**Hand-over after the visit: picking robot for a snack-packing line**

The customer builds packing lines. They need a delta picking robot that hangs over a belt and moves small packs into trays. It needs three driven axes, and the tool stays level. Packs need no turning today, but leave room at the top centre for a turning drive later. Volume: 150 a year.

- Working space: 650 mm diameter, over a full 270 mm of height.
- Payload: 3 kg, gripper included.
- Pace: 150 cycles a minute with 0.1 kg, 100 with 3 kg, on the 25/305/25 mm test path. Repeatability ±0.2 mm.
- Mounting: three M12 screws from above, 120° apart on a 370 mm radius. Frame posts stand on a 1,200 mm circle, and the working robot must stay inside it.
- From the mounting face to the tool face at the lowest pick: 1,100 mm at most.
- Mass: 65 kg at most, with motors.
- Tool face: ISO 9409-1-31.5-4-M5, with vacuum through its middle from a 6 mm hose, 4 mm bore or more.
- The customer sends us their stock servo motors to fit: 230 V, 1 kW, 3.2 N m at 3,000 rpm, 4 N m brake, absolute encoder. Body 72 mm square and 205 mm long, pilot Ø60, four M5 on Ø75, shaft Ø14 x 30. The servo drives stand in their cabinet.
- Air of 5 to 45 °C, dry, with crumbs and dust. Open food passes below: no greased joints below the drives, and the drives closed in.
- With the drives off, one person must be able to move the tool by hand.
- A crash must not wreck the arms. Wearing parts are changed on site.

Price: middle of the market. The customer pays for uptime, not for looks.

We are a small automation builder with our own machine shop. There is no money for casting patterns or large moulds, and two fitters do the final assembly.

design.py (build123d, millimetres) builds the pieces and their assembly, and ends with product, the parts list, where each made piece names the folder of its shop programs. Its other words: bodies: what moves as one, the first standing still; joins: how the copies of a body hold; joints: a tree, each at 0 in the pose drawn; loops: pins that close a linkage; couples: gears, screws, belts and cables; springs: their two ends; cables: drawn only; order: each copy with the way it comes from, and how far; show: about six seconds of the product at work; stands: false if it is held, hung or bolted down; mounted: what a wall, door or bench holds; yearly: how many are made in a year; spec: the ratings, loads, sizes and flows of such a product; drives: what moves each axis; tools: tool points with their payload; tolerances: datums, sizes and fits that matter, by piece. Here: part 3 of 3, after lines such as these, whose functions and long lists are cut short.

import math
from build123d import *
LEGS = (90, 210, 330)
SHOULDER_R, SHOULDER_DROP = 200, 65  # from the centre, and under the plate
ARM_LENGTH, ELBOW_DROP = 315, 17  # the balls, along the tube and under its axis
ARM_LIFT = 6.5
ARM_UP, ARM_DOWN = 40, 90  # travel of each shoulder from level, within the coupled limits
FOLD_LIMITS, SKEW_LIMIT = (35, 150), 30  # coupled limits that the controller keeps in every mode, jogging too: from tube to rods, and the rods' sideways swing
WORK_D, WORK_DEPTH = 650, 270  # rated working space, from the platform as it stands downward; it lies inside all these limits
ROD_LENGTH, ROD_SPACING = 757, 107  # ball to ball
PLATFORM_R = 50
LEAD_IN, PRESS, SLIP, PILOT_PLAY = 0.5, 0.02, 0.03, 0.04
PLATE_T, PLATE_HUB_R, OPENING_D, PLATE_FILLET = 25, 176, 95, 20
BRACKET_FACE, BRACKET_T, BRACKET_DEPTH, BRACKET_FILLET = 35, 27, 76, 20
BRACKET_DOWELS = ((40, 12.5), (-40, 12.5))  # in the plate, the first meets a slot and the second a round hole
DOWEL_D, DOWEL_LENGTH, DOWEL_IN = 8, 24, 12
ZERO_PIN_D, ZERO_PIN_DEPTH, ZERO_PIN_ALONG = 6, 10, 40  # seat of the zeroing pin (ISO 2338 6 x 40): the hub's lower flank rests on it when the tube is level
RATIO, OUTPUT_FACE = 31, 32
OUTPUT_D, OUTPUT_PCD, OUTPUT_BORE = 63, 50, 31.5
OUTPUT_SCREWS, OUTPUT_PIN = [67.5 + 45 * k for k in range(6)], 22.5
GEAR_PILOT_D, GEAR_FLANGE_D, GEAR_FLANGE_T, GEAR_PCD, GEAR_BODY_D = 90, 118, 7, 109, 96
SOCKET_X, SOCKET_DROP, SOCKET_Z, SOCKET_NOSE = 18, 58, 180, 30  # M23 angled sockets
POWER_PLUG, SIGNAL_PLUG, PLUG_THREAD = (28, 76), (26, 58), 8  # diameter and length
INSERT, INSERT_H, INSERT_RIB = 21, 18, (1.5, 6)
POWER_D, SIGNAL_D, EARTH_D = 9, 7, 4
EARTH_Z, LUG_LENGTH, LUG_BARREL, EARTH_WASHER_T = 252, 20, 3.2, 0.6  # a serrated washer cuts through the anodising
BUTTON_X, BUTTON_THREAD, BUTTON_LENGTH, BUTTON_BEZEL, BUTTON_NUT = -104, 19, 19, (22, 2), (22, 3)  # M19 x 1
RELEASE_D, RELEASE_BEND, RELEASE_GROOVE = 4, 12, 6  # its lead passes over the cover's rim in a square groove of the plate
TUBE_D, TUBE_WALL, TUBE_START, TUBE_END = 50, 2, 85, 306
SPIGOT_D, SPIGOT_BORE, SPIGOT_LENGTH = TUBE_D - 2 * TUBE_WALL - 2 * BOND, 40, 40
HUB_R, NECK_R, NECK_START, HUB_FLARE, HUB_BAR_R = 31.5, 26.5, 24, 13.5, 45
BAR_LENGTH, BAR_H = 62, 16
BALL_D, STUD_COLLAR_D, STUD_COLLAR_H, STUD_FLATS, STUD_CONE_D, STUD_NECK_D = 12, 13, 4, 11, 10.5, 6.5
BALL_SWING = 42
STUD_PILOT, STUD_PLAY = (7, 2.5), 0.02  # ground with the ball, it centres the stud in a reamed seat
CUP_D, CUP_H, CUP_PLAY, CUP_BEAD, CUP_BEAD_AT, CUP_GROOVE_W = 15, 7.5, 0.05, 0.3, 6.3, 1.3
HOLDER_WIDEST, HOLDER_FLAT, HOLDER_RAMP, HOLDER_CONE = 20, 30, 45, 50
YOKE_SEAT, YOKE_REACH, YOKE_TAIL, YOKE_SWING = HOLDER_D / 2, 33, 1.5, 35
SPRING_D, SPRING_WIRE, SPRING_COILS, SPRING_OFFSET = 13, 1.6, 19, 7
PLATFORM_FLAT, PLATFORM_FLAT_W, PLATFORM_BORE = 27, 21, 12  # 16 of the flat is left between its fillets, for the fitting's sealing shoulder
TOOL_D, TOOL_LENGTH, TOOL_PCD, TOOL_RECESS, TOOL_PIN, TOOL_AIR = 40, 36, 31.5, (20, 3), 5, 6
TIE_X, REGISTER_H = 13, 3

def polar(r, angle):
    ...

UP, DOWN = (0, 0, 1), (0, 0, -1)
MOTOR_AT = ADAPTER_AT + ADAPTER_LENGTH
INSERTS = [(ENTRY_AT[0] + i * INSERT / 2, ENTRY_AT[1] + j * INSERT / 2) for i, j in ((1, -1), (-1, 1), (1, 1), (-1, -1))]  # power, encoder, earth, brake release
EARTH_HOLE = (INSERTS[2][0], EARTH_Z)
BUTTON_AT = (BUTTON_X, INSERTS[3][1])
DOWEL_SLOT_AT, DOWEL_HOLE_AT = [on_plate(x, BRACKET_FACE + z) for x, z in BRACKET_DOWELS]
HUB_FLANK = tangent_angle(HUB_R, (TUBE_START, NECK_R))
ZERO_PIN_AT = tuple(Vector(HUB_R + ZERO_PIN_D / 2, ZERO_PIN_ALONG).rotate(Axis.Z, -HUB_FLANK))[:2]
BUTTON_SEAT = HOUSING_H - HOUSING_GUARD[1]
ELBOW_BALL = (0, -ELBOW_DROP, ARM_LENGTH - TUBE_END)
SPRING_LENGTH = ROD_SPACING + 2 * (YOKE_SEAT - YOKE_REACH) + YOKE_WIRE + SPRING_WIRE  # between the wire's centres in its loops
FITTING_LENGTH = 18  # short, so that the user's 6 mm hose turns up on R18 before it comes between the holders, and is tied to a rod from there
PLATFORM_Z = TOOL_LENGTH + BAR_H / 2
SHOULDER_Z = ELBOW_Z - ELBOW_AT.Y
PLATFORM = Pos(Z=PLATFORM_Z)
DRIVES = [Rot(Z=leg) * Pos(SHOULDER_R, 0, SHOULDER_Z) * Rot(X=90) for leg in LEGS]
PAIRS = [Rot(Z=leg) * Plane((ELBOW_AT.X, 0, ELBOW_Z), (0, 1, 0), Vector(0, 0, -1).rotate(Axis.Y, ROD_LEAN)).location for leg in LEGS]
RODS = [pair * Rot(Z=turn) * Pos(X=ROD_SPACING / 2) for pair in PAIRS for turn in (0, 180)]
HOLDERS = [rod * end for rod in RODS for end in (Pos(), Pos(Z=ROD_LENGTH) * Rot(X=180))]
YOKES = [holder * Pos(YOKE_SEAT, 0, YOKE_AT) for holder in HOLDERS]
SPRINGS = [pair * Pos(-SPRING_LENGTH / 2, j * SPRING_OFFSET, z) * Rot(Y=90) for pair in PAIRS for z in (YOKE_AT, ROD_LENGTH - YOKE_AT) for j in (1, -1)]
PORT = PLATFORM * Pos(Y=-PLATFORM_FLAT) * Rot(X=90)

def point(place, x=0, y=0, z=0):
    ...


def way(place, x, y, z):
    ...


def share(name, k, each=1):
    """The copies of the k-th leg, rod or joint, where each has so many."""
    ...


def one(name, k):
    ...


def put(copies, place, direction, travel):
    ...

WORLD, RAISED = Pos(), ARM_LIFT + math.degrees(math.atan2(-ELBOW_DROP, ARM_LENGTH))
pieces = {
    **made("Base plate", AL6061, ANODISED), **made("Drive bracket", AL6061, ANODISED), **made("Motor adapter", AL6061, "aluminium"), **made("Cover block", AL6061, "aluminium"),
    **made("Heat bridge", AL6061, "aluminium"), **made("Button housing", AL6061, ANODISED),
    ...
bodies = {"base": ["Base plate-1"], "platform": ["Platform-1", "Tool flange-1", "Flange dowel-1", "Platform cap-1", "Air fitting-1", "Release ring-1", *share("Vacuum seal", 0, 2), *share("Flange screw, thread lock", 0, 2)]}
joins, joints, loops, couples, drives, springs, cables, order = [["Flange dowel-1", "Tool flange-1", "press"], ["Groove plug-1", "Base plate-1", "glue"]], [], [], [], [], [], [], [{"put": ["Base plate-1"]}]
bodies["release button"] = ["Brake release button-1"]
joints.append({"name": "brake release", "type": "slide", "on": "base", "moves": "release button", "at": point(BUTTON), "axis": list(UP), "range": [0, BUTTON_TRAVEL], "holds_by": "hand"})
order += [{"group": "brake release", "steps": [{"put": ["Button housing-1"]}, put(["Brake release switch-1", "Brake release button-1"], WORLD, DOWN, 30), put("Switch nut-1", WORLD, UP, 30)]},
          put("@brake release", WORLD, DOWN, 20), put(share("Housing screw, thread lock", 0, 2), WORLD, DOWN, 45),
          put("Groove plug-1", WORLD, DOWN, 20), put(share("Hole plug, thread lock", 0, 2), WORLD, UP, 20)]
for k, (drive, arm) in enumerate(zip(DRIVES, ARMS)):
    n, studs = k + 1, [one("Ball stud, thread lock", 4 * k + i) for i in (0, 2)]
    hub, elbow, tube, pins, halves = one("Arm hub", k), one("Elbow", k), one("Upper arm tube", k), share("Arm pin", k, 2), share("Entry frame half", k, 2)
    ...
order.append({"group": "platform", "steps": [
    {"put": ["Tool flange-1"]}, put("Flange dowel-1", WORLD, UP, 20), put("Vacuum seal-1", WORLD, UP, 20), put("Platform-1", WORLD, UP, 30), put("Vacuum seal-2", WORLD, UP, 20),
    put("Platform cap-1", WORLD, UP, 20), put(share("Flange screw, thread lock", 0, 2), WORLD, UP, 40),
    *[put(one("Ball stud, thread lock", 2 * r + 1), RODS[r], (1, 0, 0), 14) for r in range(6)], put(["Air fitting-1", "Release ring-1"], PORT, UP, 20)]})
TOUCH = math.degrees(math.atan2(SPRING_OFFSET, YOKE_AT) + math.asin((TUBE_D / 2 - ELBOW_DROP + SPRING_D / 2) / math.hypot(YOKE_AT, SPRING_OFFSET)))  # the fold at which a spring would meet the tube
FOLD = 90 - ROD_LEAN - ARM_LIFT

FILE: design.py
for r, place in enumerate(RODS):
    leg, name = r // 2 + 1, f"{r // 2 + 1}{'ab'[r % 2]}"
    rod, holders, cups, yokes = one("Forearm rod", r), share("Cup holder", r, 2), share("Ball cup", r, 2), share("Spring yoke", r, 2)
    pins, saddles = share("Holder pin", r, 2), share("Yoke saddle", r, 2)
    bodies[f"rod {name}"] = [rod, *holders, *cups, *pins, *saddles]
    bodies["platform"].append(one("Ball stud, thread lock", 2 * r + 1))
    # All twelve ball joints swing alike; their cups are open, held on by the springs, and jump off in a crash
    ball, swing = {"type": "ball", "axis": way(place, 1, 0, 0)}, [-BALL_SWING, BALL_SWING]
    fold = sorted(round((FOLD - angle) * (-1) ** r, 1) for angle in (TOUCH, FOLD_LIMITS[1]))
    joints.append({"name": f"elbow {name}", **ball, "on": f"upper arm {leg}", "moves": f"rod {name}", "at": point(place), "range": {"tilt": swing, "lean": swing, "turn": fold}})
    if r:
        loops.append({"between": [f"rod {name}", "platform"], "type": "ball", "at": point(place, z=ROD_LENGTH)})
    else:
        joints.append({"name": f"wrist {name}", **ball, "on": f"rod {name}", "moves": "platform", "at": point(place, z=ROD_LENGTH), "range": swing})
    steps = [{"put": [rod]}]
    for end, (holder, pin, saddle, cup, yoke) in enumerate(zip(holders, pins, saddles, cups, yokes), 1):
        seat = HOLDERS[2 * r + end - 1]
        bodies[f"yoke {name}{end}"] = [yoke]
        joins += [[rod, holder, "glue"], [pin, holder, "press"], [saddle, holder, "press"], [cup, holder, "snap"]]
        joints.append({"name": f"yoke {name}{end}", "type": "hinge", "on": f"rod {name}", "moves": f"yoke {name}{end}", "at": point(YOKES[2 * r + end - 1]), "axis": way(seat, 0, 1, 0), "range": [-YOKE_SWING, YOKE_SWING]})
        order.append({"group": f"holder {name}{end}", "steps": [{"put": [holder]}, put(pin, seat, (-1, 0, 0), 10), put(saddle, seat, (1, 0, 0), 10)]})
        steps += [put(f"@holder {name}{end}", seat, (0, 0, -1), 40), put(cup, seat, (-1, 0, 0), 20), {"put": [yoke], "path": [[3 * v for v in way(seat, 1, 0, 0)], [70 * v for v in way(seat, 0, 0, -1)]]}]
    order.append({"group": f"rod {name}", "steps": steps})

for s, place in enumerate(SPRINGS):
    leg = s // 4 + 1
    ends = [f"yoke {leg}{side}{s // 2 % 2 + 1}" for side in "ba"]
    pair = f"{('upper', 'lower')[s // 2 % 2]} springs {leg}"
    bodies.setdefault(pair, []).append(one("Tension spring", s))
    if s % 2:
        joints.append({"name": pair, "type": "ball", "on": ends[0], "moves": pair, "at": point(place, y=SPRING_OFFSET), "axis": way(place, 0, 1, 0), "slack": True})
    springs.append({"copy": one("Tension spring", s), "from": [ends[0], point(place)], "to": [ends[1], point(place, z=SPRING_LENGTH)]})

# The platform waits on a stand, by its tool flange, and one leg is finished before the next. A spreader holds both rods of the pair and their yokes: it closes the cups on the four balls,
# and comes off once the pair's springs are hooked in. In service it opens a sprung pair by a ball's radius
order.append(put("@platform", WORLD, DOWN, 20))
for k, pair in enumerate(PAIRS):
    order += [put(f"@rod {k + 1}a", pair, (1, 0, 0), 8), put(f"@rod {k + 1}b", pair, (-1, 0, 0), 8)]
    order += [{"put": [one("Tension spring", 4 * k + i)], "path": [[45 * v for v in way(pair, 0, 0, 1 if i < 2 else -1)], [60 * v for v in way(pair, 0, 1, 0)]]} for i in (1, 0, 3, 2)]

# Zeroing, at first start and after a change of motor or cell, with the drives off and no tool on: the arms stand a little above level, and a pin goes into the seat of each bracket.
# With the release button held, each arm is let down by hand until its hub rests on the pin, and its encoder is set to "tube level". Weight and hand put 10 N m on it at most: 250 N and 150 MPa.
# That takes up all play one way; each seat's own error is measured at the works and stored with the robot.

# Electrics. Drives, their breakers and braking resistors, controller and two-channel stop relay stand in a cabinet; the cables run on to it from the entry frames
# Motor rail: 230 V three-phase from each motor's own servo drive, 6 A rated, about 5.2 A at the torque cap of 80 N m; power cable 4 x 0.75 + 2 x 0.5 mm2 for 90 C to the power plug.
# Brake rail: 24 V, 0.5 A from each drive's brake output through a diode, on the pair in the power cable. At a stop the drives bring the arms to rest; 0.3 s after the signal the stop relay cuts torque and this rail, and the springs close the brakes.
# Release rail: 24 V, 1.5 A from a battery-buffered supply of its own, fused at 2 A, which neither the stop relay nor the drives' contactor cuts. It runs out to the release button and back on a lead
#   of 2 x 0.34 mm2, and through three more diodes to the three brake pairs. A break contact of the contactor lies in series, so the button works only while the drives are off.
#   The brakes are open as long as it is held; the other hand carries the platform, 60 N with the full payload.
# Encoder rail: 5 V, 0.2 A and a serial pair from each drive's feedback input to the encoder plug, on cable for 90 C; it also reports the temperatures of winding and encoder.
# Backup rail: 3.6 V on a pair of the encoder cable, from a cell in the extension lead at the cabinet's end, away from the motor's heat.
# Earth: 2.5 mm2 from the cabinet's earth bar to the lug under the plate; each motor has its own earth core.
# Heat: a motor's case reaches the plate through pad and bridge (0.2 K/W), and through adapter, gearbox and bracket (0.8 K/W); plate, bracket and cover shed 2.9 W/K a drive in still air.
#   150 cycles a minute with 0.1 kg, or 100 with 3 kg, take about 40 N m rms and lose 55 W a drive: in air of 45 C the plate stands at 65 C and the case, with encoder and plugs, at 71 C.
#   The controller slows the robot when an encoder reports 85 C, and the drive trips at 90 C, or at 140 C in the winding. That allows 60 N m rms without end in air of 45 C, 80 N m in air of 25 C,
#   and the motor's full rated torque of 93 N m for half an hour from cold, though the torque cap holds it to 80 N m.


def cable(d, finish, drive, *through):
    return {"d": d, "finish": finish, "through": [["base", point(drive, *at), way(drive, *heading)] for at, heading in through]}


def rise(insert, start):
    """Straight up through a grommet, from so high."""
    return [((insert[0], y, insert[1]), (0, 1, 0)) for y in (start, SHOULDER_DROP + PLATE_T + INSERT_H)]


PLUG_AT = MOTOR_AT + SOCKET_Z - SOCKET_NOSE + PLUG_THREAD
SIGNAL_X, SIGNAL_Y, SIGNAL_Z, SIGNAL_BEND = -57, 54, INSERTS[1][1], 22.5  # up beside the motor and across its top
FORWARD, OUTWARD, RISING, LUG_Y = (0, 0, -1), (1, 0, 0), (0, 1, 0), SHOULDER_DROP - EARTH_WASHER_T - LUG_BARREL
for drive in DRIVES:  # bends of three diameters or more
    cables += [
        cable(POWER_D, "orange rubber", drive, ((SOCKET_X, -SOCKET_DROP, PLUG_AT - POWER_PLUG[1]), FORWARD), ((46.5, -24, INSERTS[0][1]), (*polar(1, 50), 0)), *rise(INSERTS[0], 0)),
        cable(SIGNAL_D, "green rubber", drive, ((-SOCKET_X, -SOCKET_DROP, PLUG_AT - SIGNAL_PLUG[1]), FORWARD), ((-46, -30, SIGNAL_Z), (-1, 1, 0)),
              *[((SIGNAL_X, y, SIGNAL_Z), RISING) for y in (-3, SIGNAL_Y - SIGNAL_BEND)], *[((x, SIGNAL_Y, SIGNAL_Z), OUTWARD) for x in (SIGNAL_X + SIGNAL_BEND, INSERTS[1][0] - SIGNAL_BEND)],
              *rise(INSERTS[1], SIGNAL_Y + SIGNAL_BEND))]
cables.append(cable(EARTH_D, "yellow plastic", DRIVES[0], *[((EARTH_HOLE[0], LUG_Y, z), FORWARD) for z in (EARTH_Z - LUG_LENGTH, INSERTS[2][1] + 15)], *rise(INSERTS[2], LUG_Y + 15)))
RELEASE_Y = SHOULDER_DROP + RELEASE_GROOVE / 2
cables.append(cable(RELEASE_D, "grey plastic", DRIVES[0], ((BUTTON_X, SHOULDER_DROP - BUTTON_SEAT + BUTTON_LENGTH, BUTTON_AT[1]), RISING),
                    *[((x, RELEASE_Y, BUTTON_AT[1]), OUTWARD) for x in (BUTTON_X + RELEASE_BEND, INSERTS[3][0] - RELEASE_BEND)], *rise(INSERTS[3], RELEASE_Y + RELEASE_BEND)))


def reach(x, y, z):
    """Joint values that move the platform by x, y, z, if the limits allow it; the springs keep the cups of a pair facing, and the yokes in line."""
    pose, arm = {}, math.hypot(ARM_LENGTH, ELBOW_DROP)
    for k, leg in enumerate(LEGS):
        wrist = Vector(x, y, PLATFORM_Z + z - SHOULDER_Z).rotate(Axis.Z, -leg) + Vector(PLATFORM_R - SHOULDER_R, 0)
        span = math.hypot(wrist.X, wrist.Z)
        down = math.degrees(math.atan2(-wrist.Z, wrist.X) - math.acos((arm ** 2 + wrist.length ** 2 - ROD_LENGTH ** 2) / (2 * arm * span)))
        rod = (wrist - Vector(arm, 0).rotate(Axis.Y, down)).rotate(Axis.Y, -down - RAISED) / ROD_LENGTH
        swing = math.degrees(math.asin((Vector(0, 1) - rod * rod.Y).normalized().X))
        lean = math.degrees(math.atan2(ROD_SPACING * rod.Y, ROD_SPACING * math.sqrt(1 - rod.Y ** 2) + 2 * YOKE_SEAT))
        fold, skew = math.degrees(math.atan2(-rod.Z, -rod.X)) - ARM_LIFT, math.degrees(math.asin(rod.Y))
        if not (-ARM_UP <= down <= ARM_DOWN and FOLD_LIMITS[0] <= fold <= FOLD_LIMITS[1] and abs(skew) <= SKEW_LIMIT):
            raise ValueError(f"leg {k + 1} would pass its limits at {x, y, z}")
        pose[f"shoulder {k + 1}"] = round(down + RAISED, 1)
        pose.update({f"elbow {k + 1}{end}": round(sign * swing, 1) for end, sign in ((("a.lean", 1), ("b.lean", 1)) if k else (("a.tilt", 1), ("b.tilt", -1)))})
        pose.update({f"yoke {k + 1}{end}": round(sign * lean, 1) for end, sign in (("a1", -1), ("a2", 1), ("b1", 1), ("b2", -1))})
    return pose


def located(at, zone=0.02):
    return {"at": list(at), "position": zone}


def bar_ends(place, half):
    """The seat faces of two ball studs, half to each side along the place's x, and their pilot bores in line."""
    return [feature for i in (1, -1) for feature in ({"at": point(place, i * half, STUD_COLLAR_D / 2 - 1), "place": 0.03}, {**located(point(place, i * (half - STUD_PILOT[1] / 2)), 0.05), "size": "H7"})]


tolerances = {name: {"general": "ISO 2768-mK", "datums": [list(at) for at in datums], "features": features} for name, (datums, features) in {
    "Base plate": ([(0, OPENING_D, -PLATE_T), (OPENING_D / 2, 0, -PLATE_T / 2)], [located(point(Rot(Z=leg), *DOWEL_HOLE_AT, -PLATE_T / 2), 0.05) for leg in LEGS]),
    "Drive bracket": ([(0, SHOULDER_DROP, BRACKET_T / 2), (GEAR_PILOT_D / 2, 0, BRACKET_T / 2)],
                      [located((x, SHOULDER_DROP - DOWEL_IN / 2, z)) for x, z in BRACKET_DOWELS]
                      + [{"at": [GEAR_PILOT_D / 2, 0, BRACKET_T / 2], "size": "H7", "ra": 1.6}, {**located((*ZERO_PIN_AT, ZERO_PIN_DEPTH / 2), 0.05), "size": "H7"}]),
    "Arm hub": ([(-OUTPUT_PCD / 2, 0, OUTPUT_FACE), ((OUTPUT_BORE - PILOT_PLAY) / 2, 0, OUTPUT_FACE + 1)],
                [located((*polar(OUTPUT_PCD / 2, OUTPUT_PIN), OUTPUT_FACE - 5)), {"at": point(Rot(Z=-HUB_FLANK), HUB_R, ZERO_PIN_ALONG, OUTPUT_FACE / 3), "place": 0.03}]),
    "Elbow": ([(0, TUBE_D / 2 - 1, 0), (SPIGOT_D / 2, 0, -SPIGOT_LENGTH / 2)], bar_ends(Pos(ELBOW_BALL), BAR_LENGTH / 2)),
    "Platform": ([(0, -TIE_X, -BAR_H / 2), (PLATFORM_BORE / 2, 0, 0)], [feature for leg in LEGS for feature in bar_ends(Rot(Z=leg - 90) * Pos(Y=PLATFORM_R), BAR_LENGTH / 2)]),
    "Ball stud, thread lock": ([(STUD_COLLAR_D / 2 - 1, 0, 0), ((STUD_PILOT[0] - STUD_PLAY) / 2, 0, -1)],
                               [{"at": [(STUD_PILOT[0] - STUD_PLAY) / 2, 0, -1], "size": "h6"}]),  # the ball is held to h6 and Ra 0.2, and is blued in a master cup: nothing may stand over its sphere
    "Cup holder": ([(0, 0, HOLDER_WIDEST), (CUP_H / 2, CUP_D / 2, 0)], [{"at": [CUP_H / 2, CUP_D / 2, 0], "size": "H8"}, {"at": [CUP_H, CUP_D / 4, 0], "place": 0.03}])}.items()}

PICKS, PLACE, HOVER, BELT = (polar(WORK_D / 2, 195), polar(WORK_D / 2, 270)), polar(WORK_D / 2, 10), -150, -WORK_DEPTH
ROUND = [(*at, z) for at in (PICKS[0], PLACE, PICKS[1], PLACE) for z in (HOVER, BELT, HOVER)] + [(0, 0, 0)]

product = {
    "name": "Delta picking robot", "yearly": 150, "pieces": pieces, "bodies": bodies, "joins": joins, "joints": joints, "loops": loops, "couples": couples,
    "drives": drives, "springs": springs, "cables": cables, "order": order, "tolerances": tolerances,
    "tools": [{"on": "Tool flange-1", "at": point(PLATFORM, z=-BAR_H / 2 - TOOL_LENGTH), "payload_kg": 3}],
    "show": [{"move": reach(*at), "seconds": 0.35 if k % 3 else 0.7} for k, at in enumerate(ROUND)],
    "stands": False, "mounted": ["Base plate-1"],  # it hangs in the user's frame, inside a guard
    "spec": {"grams": 56000, "volts": 230, "watts": 3000, "celsius": [5, 45], "mates": [["Tool flange-1", "PCD 31.5"]],  # the mass is an estimate, with motors; the watts are their ratings
             "flows": [{"of": "air", "bar": 1, "in": point(PORT, z=FITTING_LENGTH - 2), "out": point(PLATFORM, z=TOOL_RECESS[1] + 2 - PLATFORM_Z), "bore": 4}]},
}
